A toy brand sells studded-brick kits online and wants a motorised, crab-like creature that children of eight and over build themselves. It should have eight legs, eyes on stalks and two dart launchers. When switched on, it should run forward or back across a table or hard floor. Its legs should stir and its launchers should rise or fall as it goes. It need not steer. The child fires the darts by hand. Children like to see gears turn, so the drive should not be hidden.

The kit is posted loose in a carton. Most returns of such toys come from a burnt-out drive or a wrong connection. Neither holding the creature still nor connecting its supply any way round may ruin it. It comes apart and goes together again many times, and must fit the bricks that customers already own. EN 71-1 and IEC 62115 apply, and the cells must be reachable only with a tool.

| Need | Target or limit |
|---|---|
| Volume | 200,000 kits a year |
| Factory cost, without cells | at most 15 euros |
| Supply | 9 V from cells sold everywhere |
| Playing time on one set | at least 5 h |
| Speed on fresh cells | at least 0.2 m/s |
| Span over the legs | at most 380 mm |
| Mass, all included, with cells | at most 650 g |
| Launcher tilt while running | at least 35 degrees, never past upright |
| Dart energy | at most 0.08 J, soft tip |
| Held still with the power on | no damage; runs again after cooling |
| Brick system | pitch 8 mm; plate 3.2, brick 9.6 mm high; stud 4.85 x 1.7 mm |
| Pins and axles | hole 4.9 mm, 5.8 mm above a brick's base; cross axle 4.7 mm, arms 1.84 mm |
| Gears | module 1, 20 degrees |

The designer's answer:

## What the targets ask of the drive

Three things move at once: the creature, its legs and its launchers. I estimate 0.02 N m at a wheel for a dragging tail and rocking legs, and 0.016 N m for the launchers' drive at its hardest. The worst load is a child's hand on the wheel with the power on.

## Rolling, with legs that only stir

| Choice | Alternative | Why it loses |
|---|---|---|
| One driven wheel, tail sliding | Walking on cranked legs | On a 5.66 mm crank, two strokes give 4 x 5.66 = 23 mm a turn; 0.2 m/s needs about 530 rpm |
| One motor for everything | A second motor for the launchers | Another motor, gearbox and lead against the 15 euro limit |
| Six AA cells | 9 V block | About 0.5 Ah / 0.19 A = 2.6 h |
| | Six C cells | About 6 x 65 g + 360 g of creature = 750 g |
| Cells in a box on a lead | Cells in the body | Their holder is 29 x 58 x 46 mm, and the motor unit already fills the 32 mm between the tail walls |
| Spur gears | Worm on the motor | A self-locking worm takes the full force when a child pushes the creature along |

The tyre is 43 mm across and advances 135 mm a turn. The price also decides the bricks: repeated standard shapes, with one mould serving every colour of a shape. Even so, there are about ninety moulds.

## From 7,100 rpm to the table

The motor unit is a 4 x 4 stud block, 32 mm high, which fits between the tail walls. Five spur stages give 21/11 x 21/12 x 21/12 x 19/12 x 20/12 = 15.4. An 8-tooth pinion on a 24-tooth crown gear adds 3:1. Four 24-tooth gears on each flank, 24 mm apart, carry the motion to the wheel, cranks and launchers in plain view.

- **Need:** 0.036 N m at the wheel. With a quarter lost in three meshes, that is 0.036 / (3 x 0.75) = 0.016 N m at the motor unit.
- **Supply:** the unit stalls at 0.06 N m and runs free at 460 rpm. At 0.016 N m a straight line gives about 337 rpm, or 112 rpm at the wheel. I count on 105 rpm: pi x 0.043 x 105 / 60 = 0.24 m/s.
- **Gearbox teeth:** the last mesh takes 0.06 / 0.005 = 12 N in a stall. At module 0.5, the whole load on one tip bends the root at about 107 MPa. At module 0.4, with the same tooth counts, it would be 15 N and about 168 MPa, so only this stage is coarser. Glass-filled nylon, when moist, breaks at about 115 MPa: too close, with sharp roots and a hot can. Root radii and a stronger grade are needed before release.
- **Crank axle:** a stall puts 0.06 x 3 = 0.18 N m on it. Shared between the flanks, this shears the axle at about 12 MPa in the gate's scallop, or 180 x 1.84 / 14.2 = 23 MPa if play loads one flank only. Acetal yields in shear at about 37 MPa, so it bears both once; repeated stalls are to be tested, as the cross's sharp inner corners may need a radius.
- **Bearings:** 4.7 mm axles run dry in 4.9 mm holes. Only the gearbox is greased.

## Legs that follow the crank

A second 24-tooth gear on each end of the crank axle makes a crank out of standard pieces. A stop axle turns in both gears and is keyed in two cross-hole bricks of the leg hub, so the overhung fan doesn't hang on studs. The cranks stand half a turn apart.

The leg pivots are 68 mm from the centre line and the tips reach about 101 mm further, so thirteen-stud legs span about 338 mm. Ribbed pins, 4.94 mm in a 4.9 mm hole, hold each pair of legs at the slope that the child sets. I estimate 0.025 N m of friction, against 0.018 kg x 9.81 x 0.06 m = 0.011 N m for a pair of legs.

## Launchers that may hit a stop

The launchers reach their stops within a fraction of a second, so the drive to them must slip. A 1.5 mm round belt runs from a 7.4 mm groove to a 23.6 mm one on each side. It is 91 mm long for a path of 102.5 mm, so it is stretched 13%. Together the belts should pass 0.035 N m, and lifting takes about 0.021. Two-lobed cams allow 40 degrees, with the barrels 41 to 81 degrees above the table.

The dart's spring falls from 6.2 N to 0.4 N over 13 mm: 3.3 N x 0.013 m = 0.043 J. A soft 20 mm head spreads it.

## A stalled motor must come back to life

A one-shot fuse would turn every stall into a return. The motor's board therefore carries a resettable fuse of 0.35 A hold, against 0.19 A running. Its trip current of 0.75 A lies above the 0.58 A stall current, so it must also be warmed: a thin silicone liner passes it the can's heat.

I estimate that the can may reach 100 C first. The gear frame, screwed to the can, is therefore acetal; ABS softens at about 95 C. The box has its own fuse of 0.65 A hold against a shorted lead.

Each plug has two spring leaves on a diagonal, over four contact studs joined in two rows. Any quarter turn meets one stud of each row, and half a turn only reverses the motor.

## Pieces and how they are made

| Family | Material | Process and what it asks |
|---|---|---|
| Bricks, slopes, shell | ABS; amber lamps PC | Injection moulded; 0.6 degree draft, studs and sockets held to 0.01 mm |
| Perforated bricks | ABS | Moulded with slides; holes open from both sides |
| Axles, pins, module 1 gears, triggers, plungers | Acetal | Moulded; slides dry, and pin legs spring |
| Gearbox clusters, output gear | PA6-GF30 | Moulded, gates sunk or on a free end |
| Gear frame, motor pinion | Acetal | Moulded |
| Bushes, pulleys, rim, arms, plugs, battery box, gear plate | ABS | Moulded, with slides for grooves and side holes |
| Motor base and cover | ABS, PC | Moulded, split through the output axis |
| Launcher shells | ABS | Moulded halves, ultrasonically welded |
| Dart | ABS, TPE | Head moulded over the shaft |
| Tyre | Natural rubber | Compression moulded, stripped off its cores |
| Contact strips and studs | Brass | Stamped; headed and riveted |
| Contact leaves, cell tongues | Phosphor bronze | Stamped |
| Motor's board and its liner | FR4, silicone | Etched and soldered; die cut |

Bought: can motor, steel spindles, belts, screws and inserts, cell holder, switch and fuses. The coil springs are wound to size.

## Wires, building and service

A centre-off switch reverses the motor and is also the stop. The twin lead is folded through a cup in each plug, to keep a pull off the solder; how hard a pull it holds is to be tested. The strips are soldered before riveting, which keeps heat off the plastic.

The factory closes the motor unit, launchers, plugs and battery box. The builder lays the floor and seats the motor, then adds the crown gear, rails and walls. Wheel, flank gears and belts follow, then shell, legs and launchers. The belts come off once their launchers are removed. Captive screws hold the battery lid.

## Against the brief

| Target | Verdict |
|---|---|
| 200,000 a year | Not shown: the processes suit it, but cavity numbers must be worked out |
| 15 euros | Not costed; one motor and shared moulds serve it, but pieces and moulds must be priced before release |
| 9 V | Met: six AA cells |
| 5 h | To be tested; about 2 Ah / 0.19 A = 10.5 h |
| 0.2 m/s, fresh cells | To be tested; 0.24 m/s expected |
| 380 mm span | Met: about 338 mm |
| 650 g | 570 g estimated; to be weighed |
| Tilt 35 degrees, not past upright | Met by the stops: 40 degrees, up to 81; that the belts lift the launchers so far is to be tested |
| Dart 0.08 J, soft tip | Met: 0.043 J from the spring |
| Held still | To be tested, once the gearbox teeth are strengthened, on fresh and on part-used cells: nearly flat ones may not trip the motor's fuse, though they also heat the can less. If the motor unit overheats, its fuse needs a lower hold current before release, and may then cut out on a hard run |
| Any connection | Met for the plugs and the cells. In a plain holder, five cells would charge a reversed sixth until it leaks or bursts. This one's plus contacts therefore lie 0.8 mm back, between ribs 6 mm apart. A nub, at least 1 mm high and at most 5.5 mm wide, reaches them; a flat minus end, at least 7 mm wide, doesn't, so a reversed cell only breaks the circuit. Such a holder may be dearer |
| Brick, pin and gear system | Met by the sizes outside the closed gearbox (module 0.4 and 0.5), but for the contact studs: 1.9 mm high, within the 2 mm sockets; grip to be tested. They must come down to 1.7 mm, with the leaves bent lower, unless the buyer allows them |
| EN 71-1, IEC 62115 | To be tested; the lid needs a screwdriver. In a stall the open gears can nip a finger with 0.18 / 0.012 = 15 N; if that fails, they need clear guards |
| Eight legs, stalked eyes, two launchers | Met: four legs, an eye and a hand-fired launcher on each side |
| Built by children, often rebuilt, posted loose | To be tested: building trials, grip after creep and refitting, carton drops |

These weak spots stay open, and the buyer must decide on them:

- The creature is tied to a box that the child carries.
- The belts slip whenever the launchers rest on a stop, so they wear; their life must be tested, and spares packed if it is short.
- The launchers can't be levelled, because their feet would meet the leg hubs.
- The leg hubs have no guide and rock until a leg touches the table. Badly set legs can lift the tyre, so they need a stop, which isn't in the model yet.

design.py (build123d, millimetres) builds the pieces and their assembly, and ends with product, the parts list, where each made piece names the folder of its shop programs. Its other words: bodies: what moves as one, the first standing still; joins: how the copies of a body hold; joints: a tree, each at 0 in the pose drawn; stops: copies that meet at the end of a range; couples: gears, screws, belts and cables; followers: pushed along until they touch; rolls: how it runs on the floor; springs: their two ends; cables: drawn only; order: each copy with the way it comes from, and how far; show: about six seconds of the product at work; along: threaded on before the wire is fixed; yearly: how many are made in a year; spec: the ratings, loads, sizes and flows of such a product; drives: what moves each axis; tools: tool points with their payload. Part 1 of 3:

FILE: design.py
import math
from functools import cache

from build123d import *


# Studded-brick standard. Studs, cross holes and swivels grip by smooth fits, so that they come apart again:
# their moulds have to be held to 0.01, ten times finer than ordinary moulding.
PITCH = 8
PLATE = 3.2
BRICK = 3 * PLATE
GAP = 0.1  # each side of a brick
WIDE = PITCH - 2 * GAP
WALL = 1.5
ROOF = 1.2
STUD_D, STUD_H = 4.85, 1.7  # 0.05 tight in the underside of the next brick
STUD_BORE = 3
SOCKET = PLATE - ROOF
POST_D = 3.2  # under one-wide bricks
TUBE_D, TUBE_BORE = 6.5, 4.6  # under wider bricks
RIB = 1
LIP = 2  # the upright edge at the foot of a slope
LEAD = 0.3  # lead-in chamfers
GROOVE = 0.3  # round the foot of a tile, for a fingernail
CORNER = ROOF / 2  # the radius of an inside corner between walls
GATE_ROOM = 0.7  # left free over a gate, whose vestige stands up to 0.5 proud
SCALLOP_R = 3  # the hollow in which an edge gate is sunk
DRAFT = 0.6
LEAN, ROUND_LEAN = math.tan(math.radians(DRAFT)), math.tan(math.radians(1))

# Pin-and-axle standard of the same system
HOLE_D, HOLE_Z = 4.9, 5.8
SINK_D, SINK_H = 6.2, 0.8
SEAT = 2.9  # holes are straight so far to each side of their middle
AXLE_D, AXLE_ARM = 4.7, 1.84  # 0.2 free in a pin hole, 0.04 tight in a cross hole
CROSS_D, CROSS_ARM = 4.66, 1.8
BEAM_D = 7.4
STOP_D = 5.9  # the head of a stop axle, which sinks into a counterbore
PIN_D, PIN_BORE = 4.7, 3.1
RIB_D, RIB_W = 4.94, 1  # the ribs of a friction pin: 0.04 tight in a pin hole, they hold 0.025 N m at 20 MPa
COLLAR, COLLAR_H = 0.5, 0.7
BARB_D, BARB_W, BARB_H = 5.7, 2.4, 0.9  # a ridge with 45 degrees on both sides, which catches by 0.33 or more
PIN_SLOT, PIN_SLOT_L = 1.2, 5.2
BUSH_FLANGE = 1.2
THIN = PITCH / 2 - GAP  # half bushes and thin levers
WEB_W, WEB_RING, WEB_DEEP = 5.2, 7.4, 1.3  # the waisted pockets between a beam's holes
RELIEF_W, RELIEF_L = 1.1, 3.4  # the slit that lets a cross hole at a beam's end spring
FIELD_W, FIELD_DEEP = 5.6, 0.4  # and the sunk field round it

# Gears: module 1, 20 degrees
PRESSURE = math.radians(20)
ADDENDUM, DEDENDUM, THINNING = 0.85, 1.3, 0.18  # in modules
STUB = 1.1  # the dedendum of the most loaded teeth
TOOTH_W = 3.8
CRANK_R = math.hypot(PITCH / 2, PITCH / 2)  # the pin holes of a 24-tooth gear
CROWN_IN, CROWN_OUT = 11.2, 13
CROWN_PITCH, CROWN_ROOT, CROWN_BACK = 4, 5.2, 7.2  # from the pinion's axis

# Belt drive and wheel
BELT_D, GROOVE_HALF = 1.5, 0.95
PULLEY_D, PULLEY_PITCH = 24.4, 23.6
BUSH_PITCH = 7.4  # the belt's middle on a half bush
BELT_RATIO = PULLEY_PITCH / BUSH_PITCH
RIM_D, RIM_W, RIM_BORE = 30.4, 20, 27
RIM_RIB_D, RIM_RIB_W = 32, 16.4  # a step between the tyre's beads
TYRE_D, TYRE_W, TYRE_WALL = 43.2, 22, 2.6
BEAD_D = RIM_D - 0.8  # stretched onto the rim

# Arms, stalks and eyes
ARM_BEND = math.degrees(math.atan2(4, 3))
ARM_SHORT, ARM_LONG = 3 * PITCH, 5 * PITCH
ARM_LOW, ARM_HIGH = -10, 30
STOP_CLOCK = (ARM_LOW + ARM_HIGH) / 2  # the cross hole in a stop cam
ARM_CLOCK = -23  # the cross hole at the arm's root
LOBE_SWING = 68  # what one lobe of a stop cam has between the motor unit and the upper wall
ELBOW = 112.5
CONNECTOR_L, CONNECTOR_DEEP = 12, 8.4
EYE_D, EYE_H = 16, 4
PUPIL_D, PUPIL_H = 7.8, 5.4
KNUCKLE_D, SWIVEL_PIN = 4.4, 2.2

# Shell wings, from the base of the ridge
WING_ARCH = [(-41, -5.1), (-16, 8.2), (8, 12.8)]  # the top strip, seen from the side
WING_REAR, WING_FRONT, WING_TIP = GAP - 5 * PITCH, 3 * PITCH - GAP, 17.5
WING_SKIN = 1.6
WING_DROP = 0.52  # the flank falls so much for each millimetre outward

# Launcher: x along the barrel from its first hole, y up from the row of holes
GUN_REAR, GUN_FRONT, GUN_HALF = -4.6, 41.5, PITCH - GAP
BARREL_Y, BARREL_R, GROOVE_R, GROOVE_W = -PITCH, 7.6, 5.8, 4.5
RAIL_END, MUZZLE_X, MUZZLE_R, CHEEK = 36, 38, 7.1, 3.2
SPRING_ROOM_R, GUIDE_R = 4.5, 3.85
SPRING_SEAT, PLUNGER_X, PLUNGER_H, STROKE = -3, 4.5, 2, 13
PLUNGER_R = SPRING_ROOM_R - 0.13
SPRING_D, SPRING_WIRE, SPRING_FREE = 7.6, 0.55, 21.5  # 6.2 N cocked, 0.4 N with the plunger at its stop
TRIGGER_X, TRIGGER_W, TRIGGER_SWING = 4 * PITCH, 3.9, 13
JOURNAL_D, JOURNAL_L = 6.2, 6.3  # the trigger's own pivot, shut in between the shells
POCKET_X = 27.6  # the wall behind the trigger's heel
PAWL_X, PAWL_Y = 21.6, -5.9  # the pawl's tip
PAD_X, PAD_Y, PAD_FLOOR = 38.2, 2.2, -2.9  # the trigger's spring
PAD_SPRING_D, PAD_SPRING_WIRE, PAD_SPRING_FREE = 3.2, 0.3, 7.8  # 1.5 N, so that firing takes 3 N on the lever
GUN_HOLES, BOSS_Y = (PITCH, 3 * PITCH, TRIGGER_X), -18.7
GUN_SEAM = [((-3, -12.95), (35, -12.95)), ((-3.8, -12.5), (-3.8, -4)), ((0, 3.5), (27, 3.5))]  # welded below, behind and above the bore
DART_TAIL, DART_NECK, DART_H, DART_W = PLUNGER_X + PLUNGER_H, 39, 7.5, 4.8
DART_HOLES = (43, 51)
HEAD_X, HEAD_D, HEAD_L = 57.5, 20, 19.5
RIDGE_W, RIDGE_H = 0.5, 0.3  # the energy director of an ultrasonic weld

# Motor unit: 4 x 4 studs, output on +x
MOTOR_H, OUTPUT_Z, ROTOR_Z = 10 * PLATE, PLATE + HOLE_Z, 17.2
MOTOR_IN, MOTOR_ROOF = 2 * PITCH - GAP - WALL, 1.3
SCREW_XY, CORNER_XY, SCREW_SEAT, SCREW_FREE = 12.6, 10.3, 4.5, 2.1
CASE_PEGS, CASE_PEG_D = [(14.5, 14.5), (-14.5, -14.5)], 1.2
CASE_HOLE, CASE_SLOT = 1.25, 1.75  # the first peg locates the cover; the second only clocks it, in a slot that points at the first
CAN_D, CAN_L, CAN_X, CAN_BOSS, CAN_HOLES, TAB_R = 24.4, 12.3, 2.3, 6, 8.5, 8.05
FRAME_T, PLATE_X, PLATE_T, GEAR_X, GEAR_W, GEAR_STEP = 1.3, 13.1, 1.05, 3.9, 1.6, 1.85
PINION_L, OUTPUT_WHEEL_X = 5, GEAR_X + 4 * GEAR_STEP + 0.05
SPINDLE_D, SPINDLE_L, SPINDLE_POST, SOCKET_D = 1.2, 10, 3.15, 7
SPINDLE_HOLE, SPINDLE_FREE = 1.18, 1.3  # pressed into the frame, which sets the centres; free in the plate
JOURNAL_X, BEARING_D, BEARING_X = CAN_X + GATE_ROOM, 2.6, CAN_X + FRAME_T + 0.5  # the output gear's rear journal: its end, its bore, and the face of its boss
SPINDLE_FEET = (CAN_X, GEAR_X, GEAR_X, GEAR_X)  # the first stops on the can, the others on the floors of their holes
PILLARS, PILLAR_D, PILLAR_PEG = [(y, z) for y in (-8.2, 8.2) for z in (5.2, 28.8)], 2.7, 1.4
STAGES = [(11, 21, 0.4), (12, 21, 0.4), (12, 21, 0.4), (12, 19, 0.4), (12, 20, 0.5)]  # pinion, wheel, module
STAGE_WAYS = (126, 24, -41)  # from each spindle to the next
GATE_WELL_X, GATE_WELL_D = 2, 1.6  # in the back of a cluster gear, off its axis
BOARD_W, BOARD_LOW, BOARD_HIGH, BOARD_T, BOARD_BORE, TAB_HOLE = 19.2, -13.5, 11, 1, 6.6, 2.7
LINER_W, LINER_H, LINER_T = 18, 21, 0.5  # insulates the board from the can, and lets the can warm the board's fuse
BOARD_X = CAN_X - CAN_L - LINER_T
WIRE_PADS, WIRE_HOLE = [(-8, -11.8), (8, -11.8)], 1  # outside the can's rim

# Contact pad: 2 x 2 metal studs, riveted in two rows onto two strips
CONTACT_H, SHANK_D, SHANK_BORE, SHANK_HOLE, ROLL_D, ROLL_H = 1.9, 3, 2.2, 3.1, 4, 0.35
STRIP_L, STRIP_W, STRIP_T, STRIP_TAG = 12.2, 4.4, 0.3, 4.2
TAG_W, TAG_HOLE, TAG_ROOM = 2.2, 0.9, 0.4  # solder tags, and the room behind them for the wire's end
MOTOR_PAD = (-PITCH, 0)

# Lead and battery box
CORE_D, PLUG_H = 1.6, 2 * PLATE
LEAF_ROOT, LEAF_FREE, LEAF_W, LEAF_T, LEAF_AT = 4, 6.4, 2.4, 0.2, (2.2, 4.85)
LEAF_SLOPE, LEAF_BEND = 15, 0.6  # the contact stud lifts the tip by 0.4, with 0.7 N
LEAF_PEG_X, LEAF_TAG, PEG_D = 1.5, (2.9, -2.1), 1
CUP_D, CUP_FLOOR, GRIP_T = 4.7, 1, 1.3  # a blade folds the lead into a cup, and pinches both legs of the U
BOX_W, BOX_L, BOX_H, BOX_WALL = 40, 64, 58, 1.6
COLUMNS, COLUMN_Z = (-2 * PITCH, 0, 2 * PITCH), 12
COLUMN_HOLES, COLUMN_SIDE_HOLES = [COLUMN_Z + k * PITCH for k in (0, 3)], [COLUMN_Z + k * PITCH for k in (1, 2)]
HOLDER_W, HOLDER_L, HOLDER_H, HOLDER_X, GUIDE_Y = 29.4, 58, 45.6, -3, 26.5
POLE_D, POLE_H, POLE_Y = 4, 1.4, 20  # the holder's two terminals
TONGUE_W, TONGUE_T, TONGUE_PRESS = 4, 0.4, 0.5  # the springs that meet them, with 1 N
TONGUE_Z = PLATE + HOLDER_H + POLE_H - TONGUE_PRESS
CELL_D, CELL_L, CELL_BAY = 14.3, 50.3, 14.6  # IEC LR6
NUB_SLOT, NUB_DEEP = 6, 0.8  # the way to a plus contact: a cell's nub passes, its flat minus end doesn't
SWITCH_X, SWITCH_EARS, SWITCH_THROW, SWITCH_TAGS = 14.9, 9.5, 3, (3, 4.5)
FUSE_D, FUSE_T, FUSE_LEGS, FUSE_WIRE, FUSE_DROP = 9.7, 2.6, 5.1, 0.5, 9
TONGUE_TAG = (1, SWITCH_TAGS[1] + FUSE_LEGS - POLE_Y)  # from its screw
LID_SEAT, LID_SCREW_L, WAIST_D, WAIST_L = 2.1, 6, 1.4, 2.6
KEEPER_D, KEEPER_T, INSERT_D, INSERT_L = 4, 0.5, 3, 3
INSERT_Z = LID_SEAT + WAIST_L
PAD_AT = (-4, 0)  # the plug's place on the box

# Chassis: x forward from the wheel's axle, z up from it
IDLER_X, CRANK_X, ARM_X = -3 * PITCH, -6 * PITCH, -9 * PITCH
ARM_Z = 8 * PLATE
BLACK_GEAR = (-4 * PITCH, 5 * PLATE)
UPPER_GEARS = [(-5.5 * PITCH, 6 * PLATE), (-7.5 * PITCH, 6 * PLATE)]
SHELL_PIVOT = (ARM_X, 12 * PLATE)
MOTOR_X, TAIL_X = -12 * PITCH, -15 * PITCH
TRACK = 3.5 * PITCH  # the plane of the flank gears

CRANK_AT = 163  # the near crank pin; the far one stands opposite
ARM_AT = 45
SHELL_AT = 43.5
STALK_AT = 23
HUB_AT = {-1: 0, 1: 4}  # by side: -1 is the near one
LEG_DOWN = {-1: (15.8, 15.8), 1: (13.5, 14.8)}  # in the fan's own frame: its -x legs, then its +x legs
LEG_LOW, LEG_HIGH, LEG_WIDE = 112, 26, 91  # where a leg meets its hub: folded under, raised, and swung out
LEG_OPEN = {-1: (50, 49), 1: (75, 35)}
BOX_AT = (-129.5, 67)

# The legs as they are set for running, and the lowest points of each (out from its root, and up)
LEG_SET = {"middle": 9, "front": -15, "rear": 10}
SOLES = {"middle": [(2 * PITCH, -6 * PLATE), (5 * PITCH, -5 * PLATE), (13 * PITCH, 0)], "outer": [(2 * PITCH, -6 * PLATE), (4 * PITCH, -4.5 * PLATE), (9 * PITCH, -PLATE)]}

# The lead: from the motor's plug, in a loop, round a tied bundle on the table, and up to the box
LEAD_OUT = [(-124, 1, 35), (-133, 4, 30), (-139, 2, 20), (-139, -7, 9), (-139, -16, 4), (-146, -23, 2), (-158, -20, 4), (-163, -11, 10), (-165, 3, 17), (-163, 15, 21),
            (-156, 20, 22), (-149, 14, 18), (-148, 2, 14), (-157, -5, 11)]
BUNDLE_TIE, BUNDLE_WAY, BUNDLE_TURNS = (-171, 1), 22, [(44, 40, 7), (40, 38, 4.5), (43, 42, 2)]  # each turn: how far out, how far in, how high
LEAD_IN = [(-168, 3, 8), (-177, 6, 15), (-179, 9, 26), (-174, 13, 38), (-166, 18, 45), (-152, 21, 47), (-139, 24, 51), (-133.5, 31, 59), (-133.5, 44, 63)]
TIE_D, TIE_ENDS = 0.9, [[(-176, 1, 14), (-185, 3, 14), (-191, 5, 17), (-197, 8, 22)], [(-162, 5, 16), (-154, 9, 19)]]
WIRE_D = 0.9  # inside the motor unit and the box

UP, FORWARD, LEFT = (0, 0, 1), (1, 0, 0), (0, 1, 0)
MIN = (Align.CENTER, Align.CENTER, Align.MIN)
MAX = (Align.CENTER, Align.CENTER, Align.MAX)


def polar(radius, degrees):
    return radius * math.cos(math.radians(degrees)), radius * math.sin(math.radians(degrees))


def cells(nx, ny, columns=None):
    """The middles of a brick's grid cells; columns counts from its -x end."""
    return [((i + 0.5 - nx / 2) * PITCH, (j + 0.5 - ny / 2) * PITCH) for i in columns or range(nx) for j in range(ny)]


def between(n):
    return [(i - n / 2) * PITCH for i in range(1, n)]


# ---------------------------------------------------------------- features


def turned(points, axis=Axis.Z):
    """A round body from (radius, height) points."""
    with BuildPart(mode=Mode.PRIVATE) as body:
        with BuildSketch(Plane.XZ):
            Polygon(*(points if axis == Axis.Z else [p[::-1] for p in points]), align=None)
        revolve(axis=axis)
    return body.part


def drafted(outline, high, both=False, taper=DRAFT):
    """A sketch raised with the mould's draft, one way or both ways from the parting."""
    with BuildPart(mode=Mode.PRIVATE) as body:
        extrude(outline, high, taper=taper)
        if both:
            extrude(outline, -high, taper=taper)
    return body.part


def prism(long, wide, high, at=(0, 0, 0), both=False, taper=DRAFT):
    with BuildSketch(Plane.XY.offset(at[2]), mode=Mode.PRIVATE) as plan:
        with Locations(at[:2]):
            Rectangle(long, wide)
    return drafted(plan.sketch, high, both, taper)


def post(d, z0, z1, lean=LEAN):
    """A round post, d across at z0, that narrows toward z1."""
    return turned([(0, z0), (d / 2, z0), (d / 2 - lean * abs(z1 - z0), z1), (0, z1)])


@cache
def stud():
    r = STUD_D / 2
    return turned([(0, 0), (r, 0), (r, STUD_H - LEAD), (r - LEAD, STUD_H), (0, STUD_H)])


def add_studs(places, z, bore=0):
    """Studs on a face; bore is how deep each is hollowed from its top."""
    with Locations(*[(x, y, z) for x, y in places]):
        add(stud())
        if bore:
            add(post(STUD_BORE, STUD_H, STUD_H - bore), mode=Mode.SUBTRACT)


def weld_ridges(lines, z):
    """Energy directors under a seam at z, each from one point to another."""
    with BuildPart(mode=Mode.PRIVATE) as ridges:
        for a, b in lines:
            run = Vector(b) - Vector(a)
            with BuildSketch(Plane((*a, z), x_dir=Vector(UP).cross(run), z_dir=run)):
                Polygon((-RIDGE_W / 2, 0), (0, -RIDGE_H), (RIDGE_W / 2, 0), align=None)
            extrude(amount=run.length)
    return ridges.part


def scallop(x, y):
    """Sinks a gate into an edge that looks toward -y at (x, y), so that its vestige rubs on nothing."""
    with Locations((x, y + GATE_ROOM - SCALLOP_R)):
        Hole(SCALLOP_R)


def inside_corners(part, within):
    """The sharp edges at which two faces meet in a hollow, and whose middles pass the test."""
    normals, solid = {}, part.solid()
    for face in part.faces():
        for edge in face.edges().filter_by(lambda e: within(e @ 0.5)):
            normals.setdefault(edge, []).append(face.normal_at(edge @ 0.5))
    across = {edge: n[0] - n[1] for edge, n in normals.items() if len(n) == 2 and n[0].dot(n[1]) < 0.8}
    return ShapeList(edge for edge, way in across.items() if solid.is_inside(edge @ 0.5 + way * 0.02))


def block(nx, ny, high):
    return prism(nx * PITCH - 2 * GAP, ny * PITCH - 2 * GAP, high)


@cache
def underside(nx, ny, deep):
    """The hollow under a brick, less the posts or tubes that grip the studs."""
    grow = LEAN * deep
    with BuildPart(mode=Mode.PRIVATE) as hollow:
        add(prism(nx * PITCH - 2 * (GAP + WALL), ny * PITCH - 2 * (GAP + WALL), deep))
        if min(nx, ny) > 1:
            with Locations(*[(x, y) for x in between(nx) for y in between(ny)]):
                add(turned([(TUBE_BORE / 2, 0), (TUBE_D / 2, 0), (TUBE_D / 2 + grow, deep), (TUBE_BORE / 2 - grow, deep)]), mode=Mode.SUBTRACT)
        elif nx > 1:
            with Locations(*[(x, 0) for x in between(nx)]):
                add(post(POST_D + 2 * grow, deep, 0), mode=Mode.SUBTRACT)
                if deep > PLATE:
                    add(prism(RIB + 2 * grow, PITCH, -deep, at=(0, 0, deep)), mode=Mode.SUBTRACT)
    return hollow.part


@cache
def pin_hole():
    """A counterbored hole along z through one grid cell."""
    r, sink, face = HOLE_D / 2, SINK_D / 2, WIDE / 2 - SINK_H
    half = [(r, SEAT), (r + 0.04, face), (sink - 0.05, face), (sink, PITCH / 2), (0, PITCH / 2)]
    return turned([(a, -z) for a, z in half[::-1]] + half)


@cache
def web_pocket():
    """The pocket under z = 0 between two holes of a beam along x."""
    with BuildPart(mode=Mode.PRIVATE) as pocket:
        add(prism(PITCH / 2, WEB_W, -WEB_DEEP, taper=3))
        with Locations((-PITCH / 2, 0), (PITCH / 2, 0)):
            add(post(WEB_RING, -WEB_DEEP, 0, 2 * ROUND_LEAN), mode=Mode.SUBTRACT)
    return pocket.part


def cross(d=CROSS_D, arm=CROSS_ARM):
    with BuildSketch(mode=Mode.PRIVATE) as section:
        Rectangle(d + 1, arm)
        Rectangle(arm, d + 1)
        Circle(d / 2, mode=Mode.INTERSECT)
    return section.sketch


@cache
def cross_hole(z0, z1, seat=None, blind=False):
    """A cross hole along z that is open at z1. It grips near seat (its middle), and has draft and a lead-in beyond."""
    seat = (z0 + z1) / 2 if seat is None else seat
    with BuildPart(mode=Mode.PRIVATE) as hole:
        extrude(Pos(0, 0, z0) * cross(), z1 - z0, dir=UP)
        for z in [z1] if blind else [z0, z1]:
            way, free = math.copysign(1, z0 + z1 - 2 * z), abs(z - seat) - SEAT
            add(turned([(0, z), (CROSS_D / 2 - 0.4, z), (CROSS_D / 2 - 0.9, z + way * 0.5), (0, z + way * 0.5)]))
            if free > 0:
                wider = 0.1 + 2 * ROUND_LEAN * free
                arms = [prism(*sides, way * free, at=(0, 0, z)) for sides in ((PITCH, CROSS_ARM + wider), (CROSS_ARM + wider, PITCH))]
                add((arms[0] + arms[1]) & post(CROSS_D + wider, z, z + way * free, ROUND_LEAN))
    return hole.part


def side_view(nx, high, flat, curved, sink=0):
    """A slope seen from the side, as a wide slab: flat for so many studs, then falling to the lip. sink lowers it."""
    x0, x1 = -nx * PITCH / 2, nx * PITCH / 2
    knee, foot = (x0 + flat * PITCH, high - sink), (x1, LIP - sink)
    with BuildPart(mode=Mode.PRIVATE) as slab:
        with BuildSketch(Plane.XZ):
            with BuildLine():
                Polyline(foot, (x1, -BRICK), (x0, -BRICK), (x0, knee[1]), knee)
                TangentArc(knee, foot, tangent=(1, 0)) if curved else Line(knee, foot)
            make_face()
        extrude(amount=2 * PITCH, both=True)
    return slab.part


def teeth(count, module=1.0, dedendum=DEDENDUM, undercut=1.0):
    """An involute outline with a tooth on +x; undercut narrows the roots of a small pinion."""
    pitch = count * module / 2
    base, tip, root = pitch * math.cos(PRESSURE), pitch + ADDENDUM * module, pitch - dedendum * module
    involute = lambda a: math.tan(a) - a
    half = lambda r: math.degrees((math.pi / 2 - THINNING) / count + involute(PRESSURE) - involute(math.acos(min(base / r, 1))))
    start = max(base, root)
    flank = [start, (start + tip) / 2, tip]
    waist = half(start) * undercut
    step = 360 / count
    with BuildSketch(mode=Mode.PRIVATE) as outline:
        with BuildLine():
            for k in range(count):
                a = k * step
                ThreePointArc(*[polar(r, a - half(r)) for r in flank])
                Line(polar(tip, a - half(tip)), polar(tip, a + half(tip)))
                ThreePointArc(*[polar(r, a + half(r)) for r in flank[::-1]])
                Polyline(polar(start, a + half(start)), polar(root, a + waist), polar(root, a + step - waist), polar(start, a + step - half(start)))
        make_face()
    return outline.sketch


# ---------------------------------------------------------------- families of bricks


def studded(nx, ny, high, studs=True):
    """A plate, a brick or, without studs, a tile."""
    with BuildPart() as piece:
        add(block(nx, ny, high))
        add(underside(nx, ny, high - ROOF), mode=Mode.SUBTRACT)
        if studs:
            add_studs(cells(nx, ny), high)
        else:
            chamfer(piece.edges().group_by(Axis.Z)[-1], 0.2)
            with BuildSketch():
                Rectangle(nx * PITCH, ny * PITCH)
                Rectangle(nx * PITCH - 2 * (GAP + GROOVE), ny * PITCH - 2 * (GAP + GROOVE), mode=Mode.SUBTRACT)
            extrude(amount=GROOVE, mode=Mode.SUBTRACT)
    return piece.part


def perforated(nx, under_studs=False, keyed=False):
    """A one-wide brick with pin holes (keyed: cross holes) along y, between its studs or under them."""
    holes = [x for x, _ in cells(nx, 1)] if under_studs else between(nx)
    sleeve = HOLE_D / 2 + 0.95
    with BuildPart() as piece:
        add(block(nx, 1, BRICK))
        add(underside(nx, 1, SOCKET if under_studs else BRICK - ROOF), mode=Mode.SUBTRACT)
        if not under_studs:
            with BuildSketch(Plane.XZ):
                with Locations(*[(x, HOLE_Z) for x in holes]):
                    Circle(sleeve)
                    Polygon((-sleeve, 0), (sleeve, 0), (sleeve + 0.05, PLATE), (-sleeve - 0.05, PLATE), align=None)
            extrude(amount=WIDE / 2 - WALL / 2, both=True)
        with Locations(*[Pos(x, 0, HOLE_Z) * Rot(90, 0, 0) for x in holes]):
            add(cross_hole(-WIDE / 2, WIDE / 2) if keyed else pin_hole(), mode=Mode.SUBTRACT)
        add_studs(cells(nx, 1), BRICK, bore=STUD_H)
    return piece.part


def sloped(nx, ny, flat=1, high=BRICK, curved=False, rounded=False):
    """A slope that falls toward +x. A large one has its inside corners rounded, above the studs that it takes."""
    run = (nx - flat) * PITCH
    with BuildPart(mode=Mode.PRIVATE) as hollow:
        add(underside(nx, ny, high - ROOF))
        add(side_view(nx, high, flat, curved, ROOF * math.hypot(1, (high - LIP) / run) + 0.05), mode=Mode.INTERSECT)
        add(underside(nx, ny, high - ROOF) & Box(nx * PITCH, ny * PITCH, STUD_H + GAP, align=MIN, mode=Mode.PRIVATE))
    with BuildPart() as piece:
        add(block(nx, ny, high))
        add(side_view(nx, high, flat, curved), mode=Mode.INTERSECT)
        add(hollow.part, mode=Mode.SUBTRACT)
        if rounded:
            fillet(inside_corners(piece.part, lambda at: at.Z > SOCKET), CORNER)
        add_studs(cells(nx, ny, range(flat)), high)
    return piece.part


def inverted(nx, flat, curved=False):
    """A one-wide slope whose underside rises toward +x. It is cored from above."""
    flip = Pos(0, 0, BRICK) * Rot(180, 0, 0)
    with BuildPart(mode=Mode.PRIVATE) as coring:
        for x in between(nx)[flat - 1:]:
            add(prism(1.8, WIDE - 2 * WALL, -BRICK, at=(x + (0.9 if x == between(nx)[flat - 1] else 0), 0, BRICK)))
        with Locations(*[(x, y, BRICK) for x, y in cells(nx, 1, range(flat, nx))]):
            add(post(STUD_BORE - 0.4, STUD_H, -BRICK))
        add(flip * side_view(nx, BRICK, flat, curved, WALL), mode=Mode.INTERSECT)
    with BuildPart() as piece:
        add(flip * block(nx, 1, BRICK))
        add(flip * side_view(nx, BRICK, flat, curved), mode=Mode.INTERSECT)
        with Locations(((flat - nx) * PITCH / 2, 0)):
            add(underside(flat, 1, BRICK - ROOF), mode=Mode.SUBTRACT)
        add_studs(cells(nx, 1), BRICK)
        add(coring.part, mode=Mode.SUBTRACT)
    return piece.part


def swivel(side):
    """One leaf of a swivel hinge plate, its pivot at the origin. The leaf on -y has the pin, the one on +y the eye."""
    middle, r = (PITCH, side * PITCH / 2), KNUCKLE_D / 2
    own = (0, PLATE / 2 - 0.05) if side < 0 else (PLATE / 2 + 0.05, PLATE - 0.05)
    with BuildPart(mode=Mode.PRIVATE) as hollow:
        add(Pos(*middle) * underside(2, 1, SOCKET))
        Cylinder(r + 0.9, PLATE, align=MIN, mode=Mode.SUBTRACT)
    with BuildPart() as piece:
        add(Pos(*middle) * block(2, 1, PLATE))
        add(hollow.part, mode=Mode.SUBTRACT)
        with Locations((0, 0, own[1] if side < 0 else own[0])):
            Cylinder(r + GAP, PLATE, align=MIN if side < 0 else MAX, mode=Mode.SUBTRACT)
        add(turned([(0, own[0]), (r, own[0]), (r, own[1]), (0, own[1])]))
        if side < 0:
            pin, top = SWIVEL_PIN / 2 + 0.02, PLATE - 0.1
            add(turned([(0, 0), (pin, 0), (pin, top - 0.2), (pin - 0.2, top), (0, top)]))
        else:
            Cylinder(SWIVEL_PIN / 2, PLATE, align=MIN, mode=Mode.SUBTRACT)
        add_studs([(x + middle[0], middle[1]) for x, _ in cells(2, 1)], PLATE)
    return piece.part


def wedge_notches(side):
    with BuildPart(mode=Mode.PRIVATE) as notches:
        with Locations(*[(x, side * (PITCH / 2 + 2.5)) for x in (0, PITCH)]):
            Box(STUD_D + 0.4, STUD_D + 5.4, SOCKET, align=MIN)
    return notches.part


def wedge_plate(side):
    """Three studs along one edge; the other side (side: -1 is -y) widens toward +x, notched for the studs below."""
    x, y = 1.5 * PITCH - GAP, PITCH - GAP
    with BuildPart() as piece:
        with BuildSketch() as plan:
            Polygon(*[(a, side * b) for a, b in [(-x, -y), (x, -y), (x, y), (-x, 0)]][::side], align=None)
        extrude(amount=PLATE, taper=DRAFT)
        with Locations((0, -side * PITCH / 2)):
            add(underside(3, 1, SOCKET), mode=Mode.SUBTRACT)
        add(wedge_notches(side), mode=Mode.SUBTRACT)
        add_studs([(a, -side * PITCH / 2) for a, _ in cells(3, 1)], PLATE)
    return piece.part


def under_wing(side, sink):
    """Everything under a wing's skin, lowered by sink: a curved top strip, and a flank that falls outward."""
    ridge, ahead, floor = 2 * PITCH, WING_FRONT + 1, -3 * BRICK
    arch = [(x, z - sink) for x, z in WING_ARCH]
    fall = Vector(0, side, -WING_DROP)
    with BuildPart(mode=Mode.PRIVATE) as body:
        with BuildSketch(Plane.XZ) as profile:
            with BuildLine():
                ThreePointArc(*arch)
                Polyline(arch[-1], (ahead, arch[-1][1]), (ahead, floor), (arch[0][0], floor), arch[0])
            make_face()
        strip = Plane.XZ * profile.sketch_local
        extrude(strip, ridge, dir=(0, side, 0))
        extrude(Pos(0, side * ridge) * strip, (ridge + 1) * fall.length, dir=fall.normalized())
    return body.part


def wing(side):
    """Half of the shell's arch, open below, on a foot at each end."""
    inner, outer, top, base = PITCH + GAP, 4 * PITCH - GAP, WING_ARCH[-1][1], -2 * PLATE
    rear, front = Pos(-4.5 * PITCH, side * 1.5 * PITCH, base), Pos(2 * PITCH, side * 1.5 * PITCH, PLATE)
    with BuildSketch(Plane.XY.offset(base)) as plan:
        corners = [(WING_REAR, inner), (WING_FRONT, inner), (WING_FRONT, outer), (-3 * PITCH, outer), (WING_REAR, WING_TIP)]
        Polygon(*[(x, side * y) for x, y in corners][::side], align=None)
    with BuildPart(mode=Mode.PRIVATE) as feet:
        for place, n in ((rear, 1), (front, 2)):
            add(place * prism(n * PITCH - 0.7, PITCH - 0.7, -BRICK, at=(0, 0, BRICK)))
        add(under_wing(side, 0.5), mode=Mode.INTERSECT)
    with BuildPart() as piece:
        add(under_wing(side, 0))
        add(under_wing(side, WING_SKIN), mode=Mode.SUBTRACT)
        add(drafted(plan.sketch, 3 * BRICK), mode=Mode.INTERSECT)
        add(feet.part)
        add(rear * underside(1, 1, STUD_H + GAP), mode=Mode.SUBTRACT)
        add(front * underside(2, 1, top - PLATE - WING_SKIN - 0.2), mode=Mode.SUBTRACT)
        add_studs([(x * PITCH, side * 1.5 * PITCH) for x in (1.5, 2.5)], top)
    return piece.part


# ---------------------------------------------------------------- families of axles, pins and connectors


def axle_length(x0, x1):
    """A cross axle along x with chamfered ends."""
    r = AXLE_D / 2 + 0.1
    with BuildPart(mode=Mode.PRIVATE) as body:
        extrude(Plane.YZ.offset(x0) * cross(AXLE_D, AXLE_ARM), x1 - x0)
        add(turned([(0, x0), (r - 0.6, x0), (r, x0 + 0.6), (r, x1 - 0.6), (r - 0.6, x1), (0, x1)], Axis.X), mode=Mode.INTERSECT)
    return body.part


def axle(n):
    with BuildPart() as piece:
        add(axle_length(GAP - n * PITCH / 2, n * PITCH / 2 - GAP))
    return piece.part


def pin_end(n=1, ribbed=False):
    """The part of a pin on +x of its middle: collar, shank, and a slit end with two barbs.

    A friction pin bears with two ribs on its closed tube, which leave the barbs standing; two more, on the legs' tips, centre it."""
    r, end = PIN_D / 2, n * PITCH - GAP
    root, foot = end - PIN_SLOT_L, BARB_D / 2 - BARB_H / 2
    rib = lambda x0, x1: turned([(0, x0), (r - GAP, x0), (RIB_D / 2, x0 + LEAD), (RIB_D / 2, x1 - LEAD), (r - GAP, x1), (0, x1)], Axis.X)
    with BuildPart(mode=Mode.PRIVATE) as body:
        add(turned([(0, end - BARB_H), (foot, end - BARB_H), (BARB_D / 2, end - BARB_H / 2), (foot, end), (0, end)], Axis.X))
        Box(4 * end, PITCH, BARB_W, mode=Mode.INTERSECT)
        if ribbed:
            add(rib(root - 1.7, root + LEAD) & Box(4 * end, RIB_W, PITCH, mode=Mode.PRIVATE))
            add(rib(end - 2.7, end - BARB_H + GAP) & Box(4 * end, PITCH, RIB_W, mode=Mode.PRIVATE))
        add(turned([(0, 0), (r + COLLAR, 0), (r + COLLAR, COLLAR_H), (r, COLLAR_H), (r, end - 0.2), (r - 0.2, end), (0, end)], Axis.X))
        add(turned([(0, 0.5), (PIN_BORE / 2 - LEAN * end, 0.5), (PIN_BORE / 2, end), (0, end)], Axis.X), mode=Mode.SUBTRACT)
        with BuildSketch():
            with Locations((end, 0)):
                SlotOverall(2 * PIN_SLOT_L, PIN_SLOT)
        extrude(amount=PITCH / 2, both=True, mode=Mode.SUBTRACT)
    return body.part


def friction_pin(n=1):
    with BuildPart() as piece:
        add(pin_end(n, True))
        add(Rot(0, 0, 180) * pin_end(1, True))
    return piece.part


def axle_pin(ribbed=False):
    """A pin on +x, an axle on -x."""
    with BuildPart() as piece:
        add(pin_end(1, ribbed))
        add(Pos(0.5, 0, 0) * axle_length(GAP - PITCH - 0.5, 0) & Box(2 * PITCH, PITCH, PITCH, align=(Align.MAX, Align.CENTER, Align.CENTER), mode=Mode.PRIVATE))
        add(turned([(0, -0.4), (0.9, -0.4), (0.9, 0.4), (0, 0.4)], Axis.X))
    return piece.part


def hub(d=BEAM_D - 0.4, half=WIDE / 2):
    return turned([(0, -half), (d / 2 - ROUND_LEAN * half, -half), (d / 2, 0), (d / 2 - ROUND_LEAN * half, half), (0, half)])


def connector(*angles):
    """A pin hole along z, with a round limb at each angle that takes an axle."""
    r = BEAM_D / 2
    with BuildPart() as piece:
        add(hub(BEAM_D + 0.3))
        for a in angles:
            add(Rot(0, 0, a) * turned([(0, 0), (r, 0), (r, CONNECTOR_L - LEAD), (r - LEAD, CONNECTOR_L), (0, CONNECTOR_L)], Axis.X))
        add(pin_hole(), mode=Mode.SUBTRACT)
        for a in angles:
            add(Rot(0, 0, a) * Rot(0, 90, 0) * cross_hole(CONNECTOR_L - CONNECTOR_DEEP, CONNECTOR_L, blind=True), mode=Mode.SUBTRACT)
    return piece.part


# ---------------------------------------------------------------- pieces


def make_plate_1x2():
    return studded(2, 1, PLATE)


def make_plate_1x3():
    return studded(3, 1, PLATE)


def make_plate_1x4():
    return studded(4, 1, PLATE)


def make_plate_1x6():
    return studded(6, 1, PLATE)


def make_plate_2x2():
    return studded(2, 2, PLATE)


def make_plate_2x3():
    return studded(3, 2, PLATE)


def make_plate_2x4():
    return studded(4, 2, PLATE)


def make_plate_2x6():
    return studded(6, 2, PLATE)


def make_plate_4x4():
    return studded(4, 4, PLATE)


def make_plate_1x1():
    return studded(1, 1, PLATE)


def make_brick_1x1():
    return studded(1, 1, BRICK)


def make_brick_1x2():
    return studded(2, 1, BRICK)


def make_brick_2x2():
    return studded(2, 2, BRICK)


def make_brick_2x4():
    return studded(4, 2, BRICK)


def make_tile_1x2():
    return studded(2, 1, PLATE, studs=False)


def make_beam_brick_1x1():
    return perforated(1, under_studs=True)


def make_beam_brick_1x2():
    return perforated(2)


def make_cross_hole_brick():
    return perforated(2, keyed=True)


def make_two_hole_brick():
    return perforated(2, under_studs=True)


def make_beam_brick_1x8():
    return perforated(8)


def make_slope_2x1():
    return sloped(2, 1)


def make_slope_2x2():
    return sloped(2, 2)


def make_slope_3x1():
    return sloped(3, 1)


def make_slope_3x2():
    return sloped(3, 2, rounded=True)


def make_steep_slope():
    return sloped(2, 1, high=3 * BRICK)


def make_curved_slope_6x1():
    return sloped(6, 1, flat=2, curved=True)


def make_curved_slope_6x2():
    return sloped(6, 2, flat=2, curved=True, rounded=True)


def make_inverted_slope_3x1():
    return inverted(3, 1)


def make_inverted_curve_6x1():
    return inverted(6, 2, curved=True)


def make_swivel_pin_leaf():
    return swivel(-1)


def make_swivel_eye_leaf():
    return swivel(1)


def make_right_wedge_plate():
    return wedge_plate(-1)


def make_left_wedge_plate():
    return wedge_plate(1)


def make_right_wing():
    return wing(-1)


def make_left_wing():
    return wing(1)


def make_axle_2():
    return axle(2)


def make_axle_4():
    return axle(4)


def make_axle_7():
    return axle(7)


def make_axle_8():
    return axle(8)


def make_axle_9():
    return axle(9)


def make_axle_10():
    """The crank's axle. The fans pass close by its ends, so its gate is sunk in a scallop at its middle."""
    with BuildPart() as piece:
        add(axle(10))
        scallop(0, -AXLE_D / 2)
    return piece.part


def make_axle_12():
    return axle(12)


def make_stop_axle():
    """Four studs long from x = 0, where its head lies."""
    with BuildPart() as piece:
        add(axle_length(GAP, 4 * PITCH - GAP))
        add(turned([(0, GAP), (STOP_D / 2, GAP), (STOP_D / 2, GAP + COLLAR_H), (0, GAP + COLLAR_H)], Axis.X))
    return piece.part


def make_friction_pin():
    return friction_pin()


def make_long_pin():
    return friction_pin(2)


def make_smooth_axle_pin():
    return axle_pin()


def make_friction_axle_pin():
    return axle_pin(ribbed=True)


def make_end_connector():
    return connector(0)


def make_elbow_connector():
    return connector(0, ELBOW)


def make_grille_tile():
    with BuildPart() as piece:
        add(block(2, 1, PLATE))
        add(underside(2, 1, SOCKET), mode=Mode.SUBTRACT)
        with Locations(*[(0, y, SOCKET - 0.4) for y in (-1.55, 1.55)]):
            Box(2 * PITCH, 1.55, PLATE, align=MIN, mode=Mode.SUBTRACT)
    return piece.part


def make_ribbed_brick():
    with BuildPart() as piece:
        add(studded(2, 1, BRICK))
        with Locations((0, -WIDE / 2)):
            with GridLocations(1.5, 0, 10, 1):
                add(turned([(0, 0), (0.35, 0), (0.35 + LEAN * BRICK, BRICK), (0, BRICK)]), mode=Mode.SUBTRACT)
    return piece.part


def make_side_stud_brick():
    with BuildPart() as piece:
        add(studded(1, 1, BRICK))
        with Locations(Pos(0, -WIDE / 2, HOLE_Z) * Rot(90, 0, 0)):
            add(stud())
            Cylinder(STUD_D / 2, 0.3, align=MAX)
    return piece.part


def make_round_plate():
    bore = (STUD_D - 0.02) / 2  # a light grip, as clear polycarbonate crazes
    with BuildPart() as piece:
        add(turned([(bore, 0), (3.45, 0), (3.45, SOCKET), (WIDE / 2, SOCKET), (WIDE / 2, PLATE), (0, PLATE), (0, SOCKET), (bore, SOCKET)]))
        add_studs([(0, 0)], PLATE)
    return piece.part


def make_curved_top_brick():
    """Two studs long: a low studded step on -x, a quarter round on +x."""
    high = BRICK + PLATE

    def round_top(sink):
        with BuildPart(mode=Mode.PRIVATE) as slab:
            with BuildSketch(Plane.XZ):
                with Locations((0, high - PITCH)):
                    Circle(PITCH - sink)
                Rectangle(2 * (PITCH - sink), high - PITCH, align=(Align.CENTER, Align.MIN))
                Polygon((GAP + sink + LEAN * high, high), (-PITCH, high), (-PITCH, 0), (GAP + sink, 0), align=None, mode=Mode.SUBTRACT)
                Polygon((-PITCH, 0), (2, 0), (2, BRICK - sink), (-PITCH, BRICK - sink), align=None)
            extrude(amount=PITCH, both=True)
        return slab.part

    with BuildPart() as piece:
        add(block(2, 1, high))
        add(round_top(0), mode=Mode.INTERSECT)
        add(underside(2, 1, BRICK - ROOF) & round_top(ROOF + 0.1), mode=Mode.SUBTRACT)
        add_studs(cells(2, 1, [0]), BRICK)
    return piece.part


def make_bush():
    r, half, waist = BEAM_D / 2 - 0.1, WIDE / 2, WIDE / 2 - BUSH_FLANGE
    with BuildPart() as piece:
        add(turned([(0, -half), (r, -half), (r, -waist), (r - LEAD, LEAD - waist), (r - LEAD, waist - LEAD), (r, waist), (r, half), (0, half)]))
        add(cross_hole(-half, half), mode=Mode.SUBTRACT)
    return piece.part


def groove(pitch_d, rim_r, half):
    """The rim of a pulley for the round belt, as (radius, height) points."""
    floor = (pitch_d - BELT_D) / 2
    return [(rim_r, -half), (rim_r, -GROOVE_HALF), (floor, -0.4), (floor, 0.4), (rim_r, GROOVE_HALF), (rim_r, half)]


def make_half_bush():
    half = THIN / 2
    with BuildPart() as piece:
        add(turned([(0, -half), *groove(BUSH_PITCH, BEAM_D / 2, half), (0, half)]))
        add(cross_hole(-half, half), mode=Mode.SUBTRACT)
    return piece.part


def make_pulley():
    half = THIN / 2
    with BuildPart() as piece:
        add(turned([(0, -half), (3.6, -half), (3.6, -1.6), *groove(PULLEY_PITCH, PULLEY_D / 2, 1.6), (3.6, 1.6), (3.6, half), (0, half)]))
        with PolarLocations(PITCH - 0.3, 6):
            Hole(HOLE_D / 2)
        add(cross_hole(-half, half), mode=Mode.SUBTRACT)
    return piece.part


def make_gear_24():
    with BuildPart() as piece:
        extrude(teeth(24), TOOTH_W / 2, both=True)
        with Locations((0, 0, TOOTH_W / 2), (0, 0, -TOOTH_W / 2)):
            Cylinder(9.9, 1.4, mode=Mode.SUBTRACT)
        with PolarLocations(CRANK_R, 4, start_angle=45):
            add(hub(WIDE))
        add(prism(7, 7, WIDE / 2, both=True))
        with PolarLocations(CRANK_R, 4, start_angle=45):
            add(pin_hole(), mode=Mode.SUBTRACT)
        add(cross_hole(-WIDE / 2, WIDE / 2), mode=Mode.SUBTRACT)
        with BuildSketch():
            SlotOverall(11, 1.1, rotation=90)
        extrude(amount=PITCH, both=True, mode=Mode.SUBTRACT)
    return piece.part


def make_gear_16():
    with BuildPart() as piece:
        extrude(teeth(16), TOOTH_W / 2 + 0.6, both=True)
        add(hub(6.4))
        with PolarLocations(4.3, 4, start_angle=45):
            Hole(1.5)
        add(cross_hole(-WIDE / 2, WIDE / 2), mode=Mode.SUBTRACT)
    return piece.part


def make_gear_12():
    """Its teeth are bevelled on both faces."""
    half = WIDE / 2
    with BuildPart() as piece:
        extrude(teeth(12, undercut=0.85), half, both=True)
        add(turned([(0, -half), (5, -half), (7.2, 2.2 - half), (7.2, half - 2.2), (5, half), (0, half)]), mode=Mode.INTERSECT)
        add(cross_hole(-half, half), mode=Mode.SUBTRACT)
    return piece.part


def make_gear_8():
    with BuildPart() as piece:
        extrude(teeth(8, 1, STUB, 0.85), WIDE / 2, both=True)
        add(cross_hole(-WIDE / 2, WIDE / 2), mode=Mode.SUBTRACT)
    return piece.part


def make_crown_gear():
    """z = 0 is the pinion's axis; the teeth point to -z, and sharpen toward the rim."""
    tip = CROWN_PITCH - 0.7
    with BuildPart(mode=Mode.PRIVATE) as tooth:
        for r, root_w, tip_w in ((CROWN_IN, 1.6, 0.75), (CROWN_OUT, 2.2, 0.3)):
            with BuildSketch(Plane.YZ.offset(r)):
                Polygon((-tip_w / 2, tip), (tip_w / 2, tip), (root_w / 2, CROWN_ROOT + 0.05), (-root_w / 2, CROWN_ROOT + 0.05), align=None)
        loft(ruled=True)
    with BuildPart() as piece:
        rim = CROWN_OUT + 0.1
        add(turned([(0, CROWN_PITCH), (3.5, CROWN_PITCH), (3.5, CROWN_ROOT), (rim, CROWN_ROOT), (rim, CROWN_BACK), (3.5, CROWN_BACK), (3.4, CROWN_PITCH + WIDE), (0, CROWN_PITCH + WIDE)]))
        with PolarLocations(0, 24):
            add(tooth.part)
        with PolarLocations(7, 4, start_angle=45):
            Hole(2)
        add(cross_hole(CROWN_PITCH, CROWN_PITCH + WIDE), mode=Mode.SUBTRACT)
    return piece.part


def make_rim():
    """Six pairs of spokes on a middle web, with a radius where they meet web, hub and rim."""
    r, half, bore, rib = RIM_D / 2, RIM_W / 2, RIM_BORE / 2, RIM_RIB_W / 2
    outside = [(r, half), (r + 0.05, rib), (RIM_RIB_D / 2 - ROUND_LEAN * rib, rib - LEAD), (RIM_RIB_D / 2, 0.8), (RIM_RIB_D / 2, 0)]
    inside = [(0, 0), (0, half - 2), (3.5, half - 2), (3.65, 0.8), (bore - 0.2, 0.8), (bore, half)]
    with BuildPart() as piece:
        add(turned(inside + outside))
        with PolarLocations(0, 6):
            for y in (-1.4, 1.4):
                add(prism(bore - 1.8, 1.3, half - 2.4, at=((bore + 3.2) / 2, y, 0)))
        fillet(inside_corners(piece.part, lambda at: math.hypot(at.X, at.Y) < bore and at.Z < half - 3), CORNER)
        mirror(about=Plane.XY)
        add(cross_hole(2 - half, half - 2), mode=Mode.SUBTRACT)
    return piece.part


def make_tyre():
    """A hollow section whose beads sit on the rim, with four grooves and a row of notches on each shoulder."""
    r, half, seat, w = TYRE_D / 2, TYRE_W / 2, BEAD_D / 2, TYRE_WALL
    tread = [p for z in (6.3, 2.3) for p in ((r - z / 25, z + 0.55), (r - 0.9, z + 0.3), (r - 0.9, z - 0.3), (r - z / 25, z - 0.55))]
    section = [(r - w, half - w - 1), (r - w - 1, half - w), (seat, half - w), (seat, half - 1), (seat + 1.2, half), (r - 2.6, half), (r - 1.2, half - 0.7), (r - 0.5, half - 2.2), *tread]
    with BuildPart() as piece:
        add(turned(section + [(a, -z) for a, z in section[::-1]]))
        for way in (1, -1):
            with Locations((0, 0, way * (half - 0.8))):
                with PolarLocations(r - 0.3, 36):
                    Box(1.6, 1, 3.6, mode=Mode.SUBTRACT)
    return piece.part

def arm_holes():
    """From the root along the short leg on +x, then round the bend."""
    bend = Vector(ARM_SHORT, 0)
    return [Vector(x, 0) for x in range(0, ARM_SHORT, PITCH)] + [bend + Vector(polar(x, -ARM_BEND)) for x in range(0, ARM_LONG + 1, PITCH)]


def make_bent_arm():
    holes = arm_holes()
    with BuildPart() as piece:
        for a, b in ((holes[0], holes[3]), (holes[3], holes[-1])):
            with BuildSketch(mode=Mode.PRIVATE) as leg:
                SlotCenterPoint((a + b) / 2, b, BEAM_D)
            add(drafted(leg.sketch, WIDE / 2, both=True, taper=1))
        with Locations(*holes[1:-1]):
            add(pin_hole(), mode=Mode.SUBTRACT)
        with Locations(Pos(holes[0]) * Rot(0, 0, ARM_CLOCK), Pos(holes[-1]) * Rot(0, 0, -ARM_BEND)):
            add(cross_hole(-WIDE / 2, WIDE / 2), mode=Mode.SUBTRACT)
        for face in (Pos(0, 0, WIDE / 2), Pos(0, 0, -WIDE / 2) * Rot(180, 0, 0)):
            for k, (a, b) in enumerate(zip(holes[:-2], holes[1:])):
                add(Pos((a + b) / 2) * Rot(0, 0, 0 if k < 3 else -ARM_BEND) * face * web_pocket(), mode=Mode.SUBTRACT)
            with Locations(Pos(holes[-1]) * Rot(0, 0, -ARM_BEND) * face):
                add(prism(RELIEF_L, RELIEF_W, -WIDE / 2, at=(-RELIEF_L / 2, 0, 0)), mode=Mode.SUBTRACT)
                add(post(FIELD_W, 0, -FIELD_DEEP, 0.1), mode=Mode.SUBTRACT)
    return piece.part


def make_thin_lever():
    """Two cross holes with their slits, in a sunk field."""
    with BuildPart() as piece:
        with BuildSketch():
            SlotCenterPoint((PITCH / 2, 0), (PITCH, 0), BEAM_D)
        extrude(amount=THIN / 2, both=True)
        with BuildSketch(Plane.XY.offset(THIN / 2), Plane.XY.offset(-THIN / 2)):
            SlotCenterPoint((PITCH / 2, 0), (PITCH, 0), FIELD_W)
        extrude(amount=FIELD_DEEP, both=True, mode=Mode.SUBTRACT)
        with Locations(Pos(), Pos(PITCH, 0) * Rot(0, 0, 180)):
            add(cross_hole(FIELD_DEEP - THIN / 2, THIN / 2 - FIELD_DEEP), mode=Mode.SUBTRACT)
            Box(RELIEF_L, RELIEF_W, PITCH, align=(Align.MIN, Align.CENTER, Align.CENTER), mode=Mode.SUBTRACT)
    return piece.part


def make_stop_cam():
    """Two lobes, which leave the arms their range between the motor unit and the upper wall."""
    with BuildPart() as piece:
        with BuildSketch():
            for a in (0, LOBE_SWING - (ARM_HIGH - ARM_LOW)):
                SlotCenterPoint(polar(PITCH / 2, a), polar(PITCH, a), BEAM_D)
        extrude(amount=THIN / 2, both=True)
        with Locations(polar(PITCH - 0.5, (LOBE_SWING - (ARM_HIGH - ARM_LOW)) / 2)):
            Hole(HOLE_D / 2)
        with Locations(Rot(0, 0, STOP_CLOCK)):
            add(cross_hole(-THIN / 2, THIN / 2), mode=Mode.SUBTRACT)
    return piece.part


def make_cross_block():
    """Cross holes along z at both ends, a pin hole along y between them."""
    with BuildPart() as piece:
        with BuildSketch(mode=Mode.PRIVATE) as plan:
            SlotCenterToCenter(2 * PITCH, WIDE)
        add(drafted(plan.sketch, BEAM_D / 2, both=True))
        add(Rot(90, 0, 0) * pin_hole(), mode=Mode.SUBTRACT)
        with Locations((-PITCH, 0), (PITCH, 0)):
            add(cross_hole(-BEAM_D / 2, BEAM_D / 2), mode=Mode.SUBTRACT)
    return piece.part


def make_stud_axle():
    """Three studs long, with a flange and a hollow stud on +x."""
    with BuildPart() as piece:
        add(axle_length(0.5 - 2.5 * PITCH, 0.7))
        add(turned([(0, 0), (3.1, 0), (3.1, 1), (STUD_D / 2, 1), (STUD_D / 2, 1 + STUD_H), (STUD_BORE / 2, 1 + STUD_H), (STUD_BORE / 2, 1), (0, 1)], Axis.X))
    return piece.part


def make_eye():
    r = EYE_D / 2
    with BuildPart() as piece:
        with BuildSketch(Plane.XZ):
            with BuildLine():
                Polyline((r - 1.1, 0), (r, 0), (r, 0.8))
                ThreePointArc((r, 0.8), (6.2, 2.7), (3.6, EYE_H))
                Polyline((3.6, EYE_H), (0, EYE_H), (0, 0), (3.4, 0), (3.4, 2.6))
                ThreePointArc((3.4, 2.6), (5.4, 1.6), (r - 1.1, 0))
            make_face()
        revolve(axis=Axis.Z)
        add(cross_hole(0, EYE_H), mode=Mode.SUBTRACT)
    return piece.part


def make_pupil():
    with BuildPart() as piece:
        Cylinder(PUPIL_D / 2, PUPIL_H, align=MIN)
        fillet(piece.edges().sort_by(Axis.Z)[-1], 2.6)
        add(Rot(180, 0, 0) * cross_hole(EYE_H - PITCH, 0, blind=True), mode=Mode.SUBTRACT)
        add(post(2, PUPIL_H, PUPIL_H - 0.25, 0.5), mode=Mode.SUBTRACT)
    return piece.part


def launcher_room():
    """What the two shells enclose: the bore, its mouth, the trigger's pocket and bearings, and the axle socket below."""
    stop, lip = DART_TAIL + STROKE, GUN_FRONT - 1.2
    bore = [(0, SPRING_SEAT - 0.1), (2, SPRING_SEAT - 0.1), (SPRING_ROOM_R, SPRING_SEAT + 0.03), (SPRING_ROOM_R, stop), (GUIDE_R, stop), (GUIDE_R, DART_NECK), (0, DART_NECK)]
    with BuildPart(mode=Mode.PRIVATE) as room:
        add(Pos(0, BARREL_Y) * turned(bore, Axis.X))
        with Locations((DART_NECK + 2, BARREL_Y)):
            Box(5, DART_H + 0.3, DART_W + 0.3)
        with BuildSketch():
            Polygon((stop, -6), (35, -6), (35, PAD_FLOOR), (lip, PAD_FLOOR), (lip, -0.4), (GUN_FRONT + 1, -0.4), (GUN_FRONT + 1, 5),
                    (POCKET_X, 5), (POCKET_X, 0.9), (stop, 0.9), align=None)
        extrude(amount=TRIGGER_W / 2 + 0.15, both=True)
        with Locations((TRIGGER_X, 0)):
            Cylinder(JOURNAL_D / 2 + 0.08, JOURNAL_L + 0.3)
        with Locations((GUN_HOLES[0], -SINK_D / 2)):  # a pin's barb springs out into the bore
            Box(HOLE_D - 0.8, 2.4, 2 * (SINK_H + GAP))
        add(Rot(90, 0, 0) * cross_hole(13.4, -BOSS_Y, blind=True))
    return room.part


def launcher_shell(side):
    """One half of a launcher, on that side of z = 0. The +z half has the pegs that locate the other, and the ridges that weld it on."""
    barrel = Pos(0, BARREL_Y, 0)
    with BuildSketch(mode=Mode.PRIVATE) as rail:
        with Locations(((GUN_REAR + RAIL_END) / 2, (BARREL_Y + WIDE / 2) / 2)):
            Rectangle(RAIL_END - GUN_REAR, WIDE / 2 - BARREL_Y)
        fillet(rail.vertices().group_by(Axis.Y)[-1], 3.7)
    with BuildPart(mode=Mode.PRIVATE) as grooves:
        with Locations(*[(k * PITCH, 0) for k in (1, 2, 3, 4)]):
            add(prism(GROOVE_W, 14, -PITCH - 1, at=(0, -11.1, PITCH)))
        add(barrel * turned([(0, GUN_REAR), (GROOVE_R, GUN_REAR), (GROOVE_R, GUN_FRONT), (0, GUN_FRONT)], Axis.X), mode=Mode.SUBTRACT)
    with BuildPart(mode=Mode.PRIVATE) as half:
        add(barrel * turned([(0, GUN_REAR), (BARREL_R, GUN_REAR), (BARREL_R, MUZZLE_X), (MUZZLE_R, MUZZLE_X + 0.2), (MUZZLE_R, GUN_FRONT), (0, GUN_FRONT)], Axis.X))
        add(prism(GUN_FRONT - TRIGGER_X, 6, CHEEK, at=((GUN_FRONT + TRIGGER_X) / 2, PAD_Y - 4, 0)))  # round the trigger's spring
        add(prism(GUN_FRONT - GUN_REAR, 5 * PITCH, PITCH, at=((GUN_REAR + GUN_FRONT) / 2, 0, 0)), mode=Mode.INTERSECT)
        add(drafted(rail.sketch, GUN_HALF))
        add(prism(WIDE, 5.7, WIDE / 2, at=(0, BOSS_Y + 2.85, 0)))
        add(grooves.part, mode=Mode.SUBTRACT)
        add(launcher_room(), mode=Mode.SUBTRACT)
        with Locations(*[(x, 0, PITCH / 2) for x in GUN_HOLES]):
            add(pin_hole(), mode=Mode.SUBTRACT)
        with Locations((0, 0), (2 * PITCH, 0)):
            add(cross_hole(0, GUN_HALF - FIELD_DEEP, 0, blind=True), mode=Mode.SUBTRACT)
            add(post(FIELD_W, GUN_HALF, GUN_HALF - FIELD_DEEP, 0.1), mode=Mode.SUBTRACT)
        with Locations(*[(x - PITCH / 2, 0, GUN_HALF) for x in range(PITCH, TRIGGER_X + 1, PITCH)]):
            add(web_pocket(), mode=Mode.SUBTRACT)
        add(Pos(0, -5.6, 0) * post(3, GUN_HALF, 5.2), mode=Mode.SUBTRACT)
        with Locations((GUN_REAR + 1.5, -2.6), (36.5, BARREL_Y - 5.8)):
            if side > 0:
                add(post(1.2, 0, -1.2))
            else:
                add(post(1.25, 0, 1.5), mode=Mode.SUBTRACT)
        if side > 0:
            add(weld_ridges(GUN_SEAM, 0))
    with BuildPart() as piece:
        add(half.part if side > 0 else mirror(half.part, Plane.XY, mode=Mode.PRIVATE))
    return piece.part


def make_right_launcher_shell():
    return launcher_shell(1)


def make_left_launcher_shell():
    return launcher_shell(-1)


def make_trigger():
    """A thumb pad ahead of its journals, a pawl behind, and a heel on which it rests while no dart is in."""
    x, pad, heel = PAWL_X - TRIGGER_X, PAD_X - TRIGGER_X, POCKET_X + GAP - TRIGGER_X
    with BuildPart() as piece:
        with BuildSketch():
            Circle(3.5)
            Polygon((x, PAWL_Y), (x + 1, PAWL_Y), (x + 4.5, -3.9), (-1, -3.3), (-2.5, -1), (x - 0.9, -1.6), (x - 0.9, -4.3), align=None)
            Polygon((0, 0), (3, 0.8), (4, PAD_Y), (pad + 2.8, PAD_Y), (pad + 2.8, PAD_Y + 1.6), (pad + 1.6, PAD_Y + 2.4), (2, 3.8), (heel, 3.4), (heel, 2), align=None)
        extrude(amount=TRIGGER_W / 2, both=True)
        with Locations(Pos(pad, PAD_Y) * Rot(90, 0, 0)):
            Cylinder(1.1, 1, align=MIN)
        Cylinder(JOURNAL_D / 2, JOURNAL_L)
        add(cross_hole(-JOURNAL_L / 2, JOURNAL_L / 2), mode=Mode.SUBTRACT)
    return piece.part


def make_plunger():
    """It pushes the dart's tail with a ring, round a pocket that takes the vestige of the dart's gate."""
    r, spigot, floor = PLUNGER_R, SPRING_D / 2 - SPRING_WIRE - 0.15, PLUNGER_H - GATE_ROOM
    with BuildPart() as piece:
        add(turned([(0, 0), (spigot - 1.2, 0), (spigot - 1.1, -2.8), (spigot - 0.2, -2.8), (spigot, 0), (r, 0), (r, PLUNGER_H), (1.5, PLUNGER_H), (1.3, floor), (0, floor)]))
        scallop(0, -r)
    return piece.part


def coil(outer, wire, long):
    with BuildPart() as piece:
        Cylinder(outer / 2, long, align=MIN)
        Hole(outer / 2 - wire)
    return piece.part


def make_launcher_spring():
    return coil(SPRING_D, SPRING_WIRE, PLUNGER_X - SPRING_SEAT)


def make_trigger_spring():
    return coil(PAD_SPRING_D, PAD_SPRING_WIRE, PAD_Y - PAD_FLOOR)
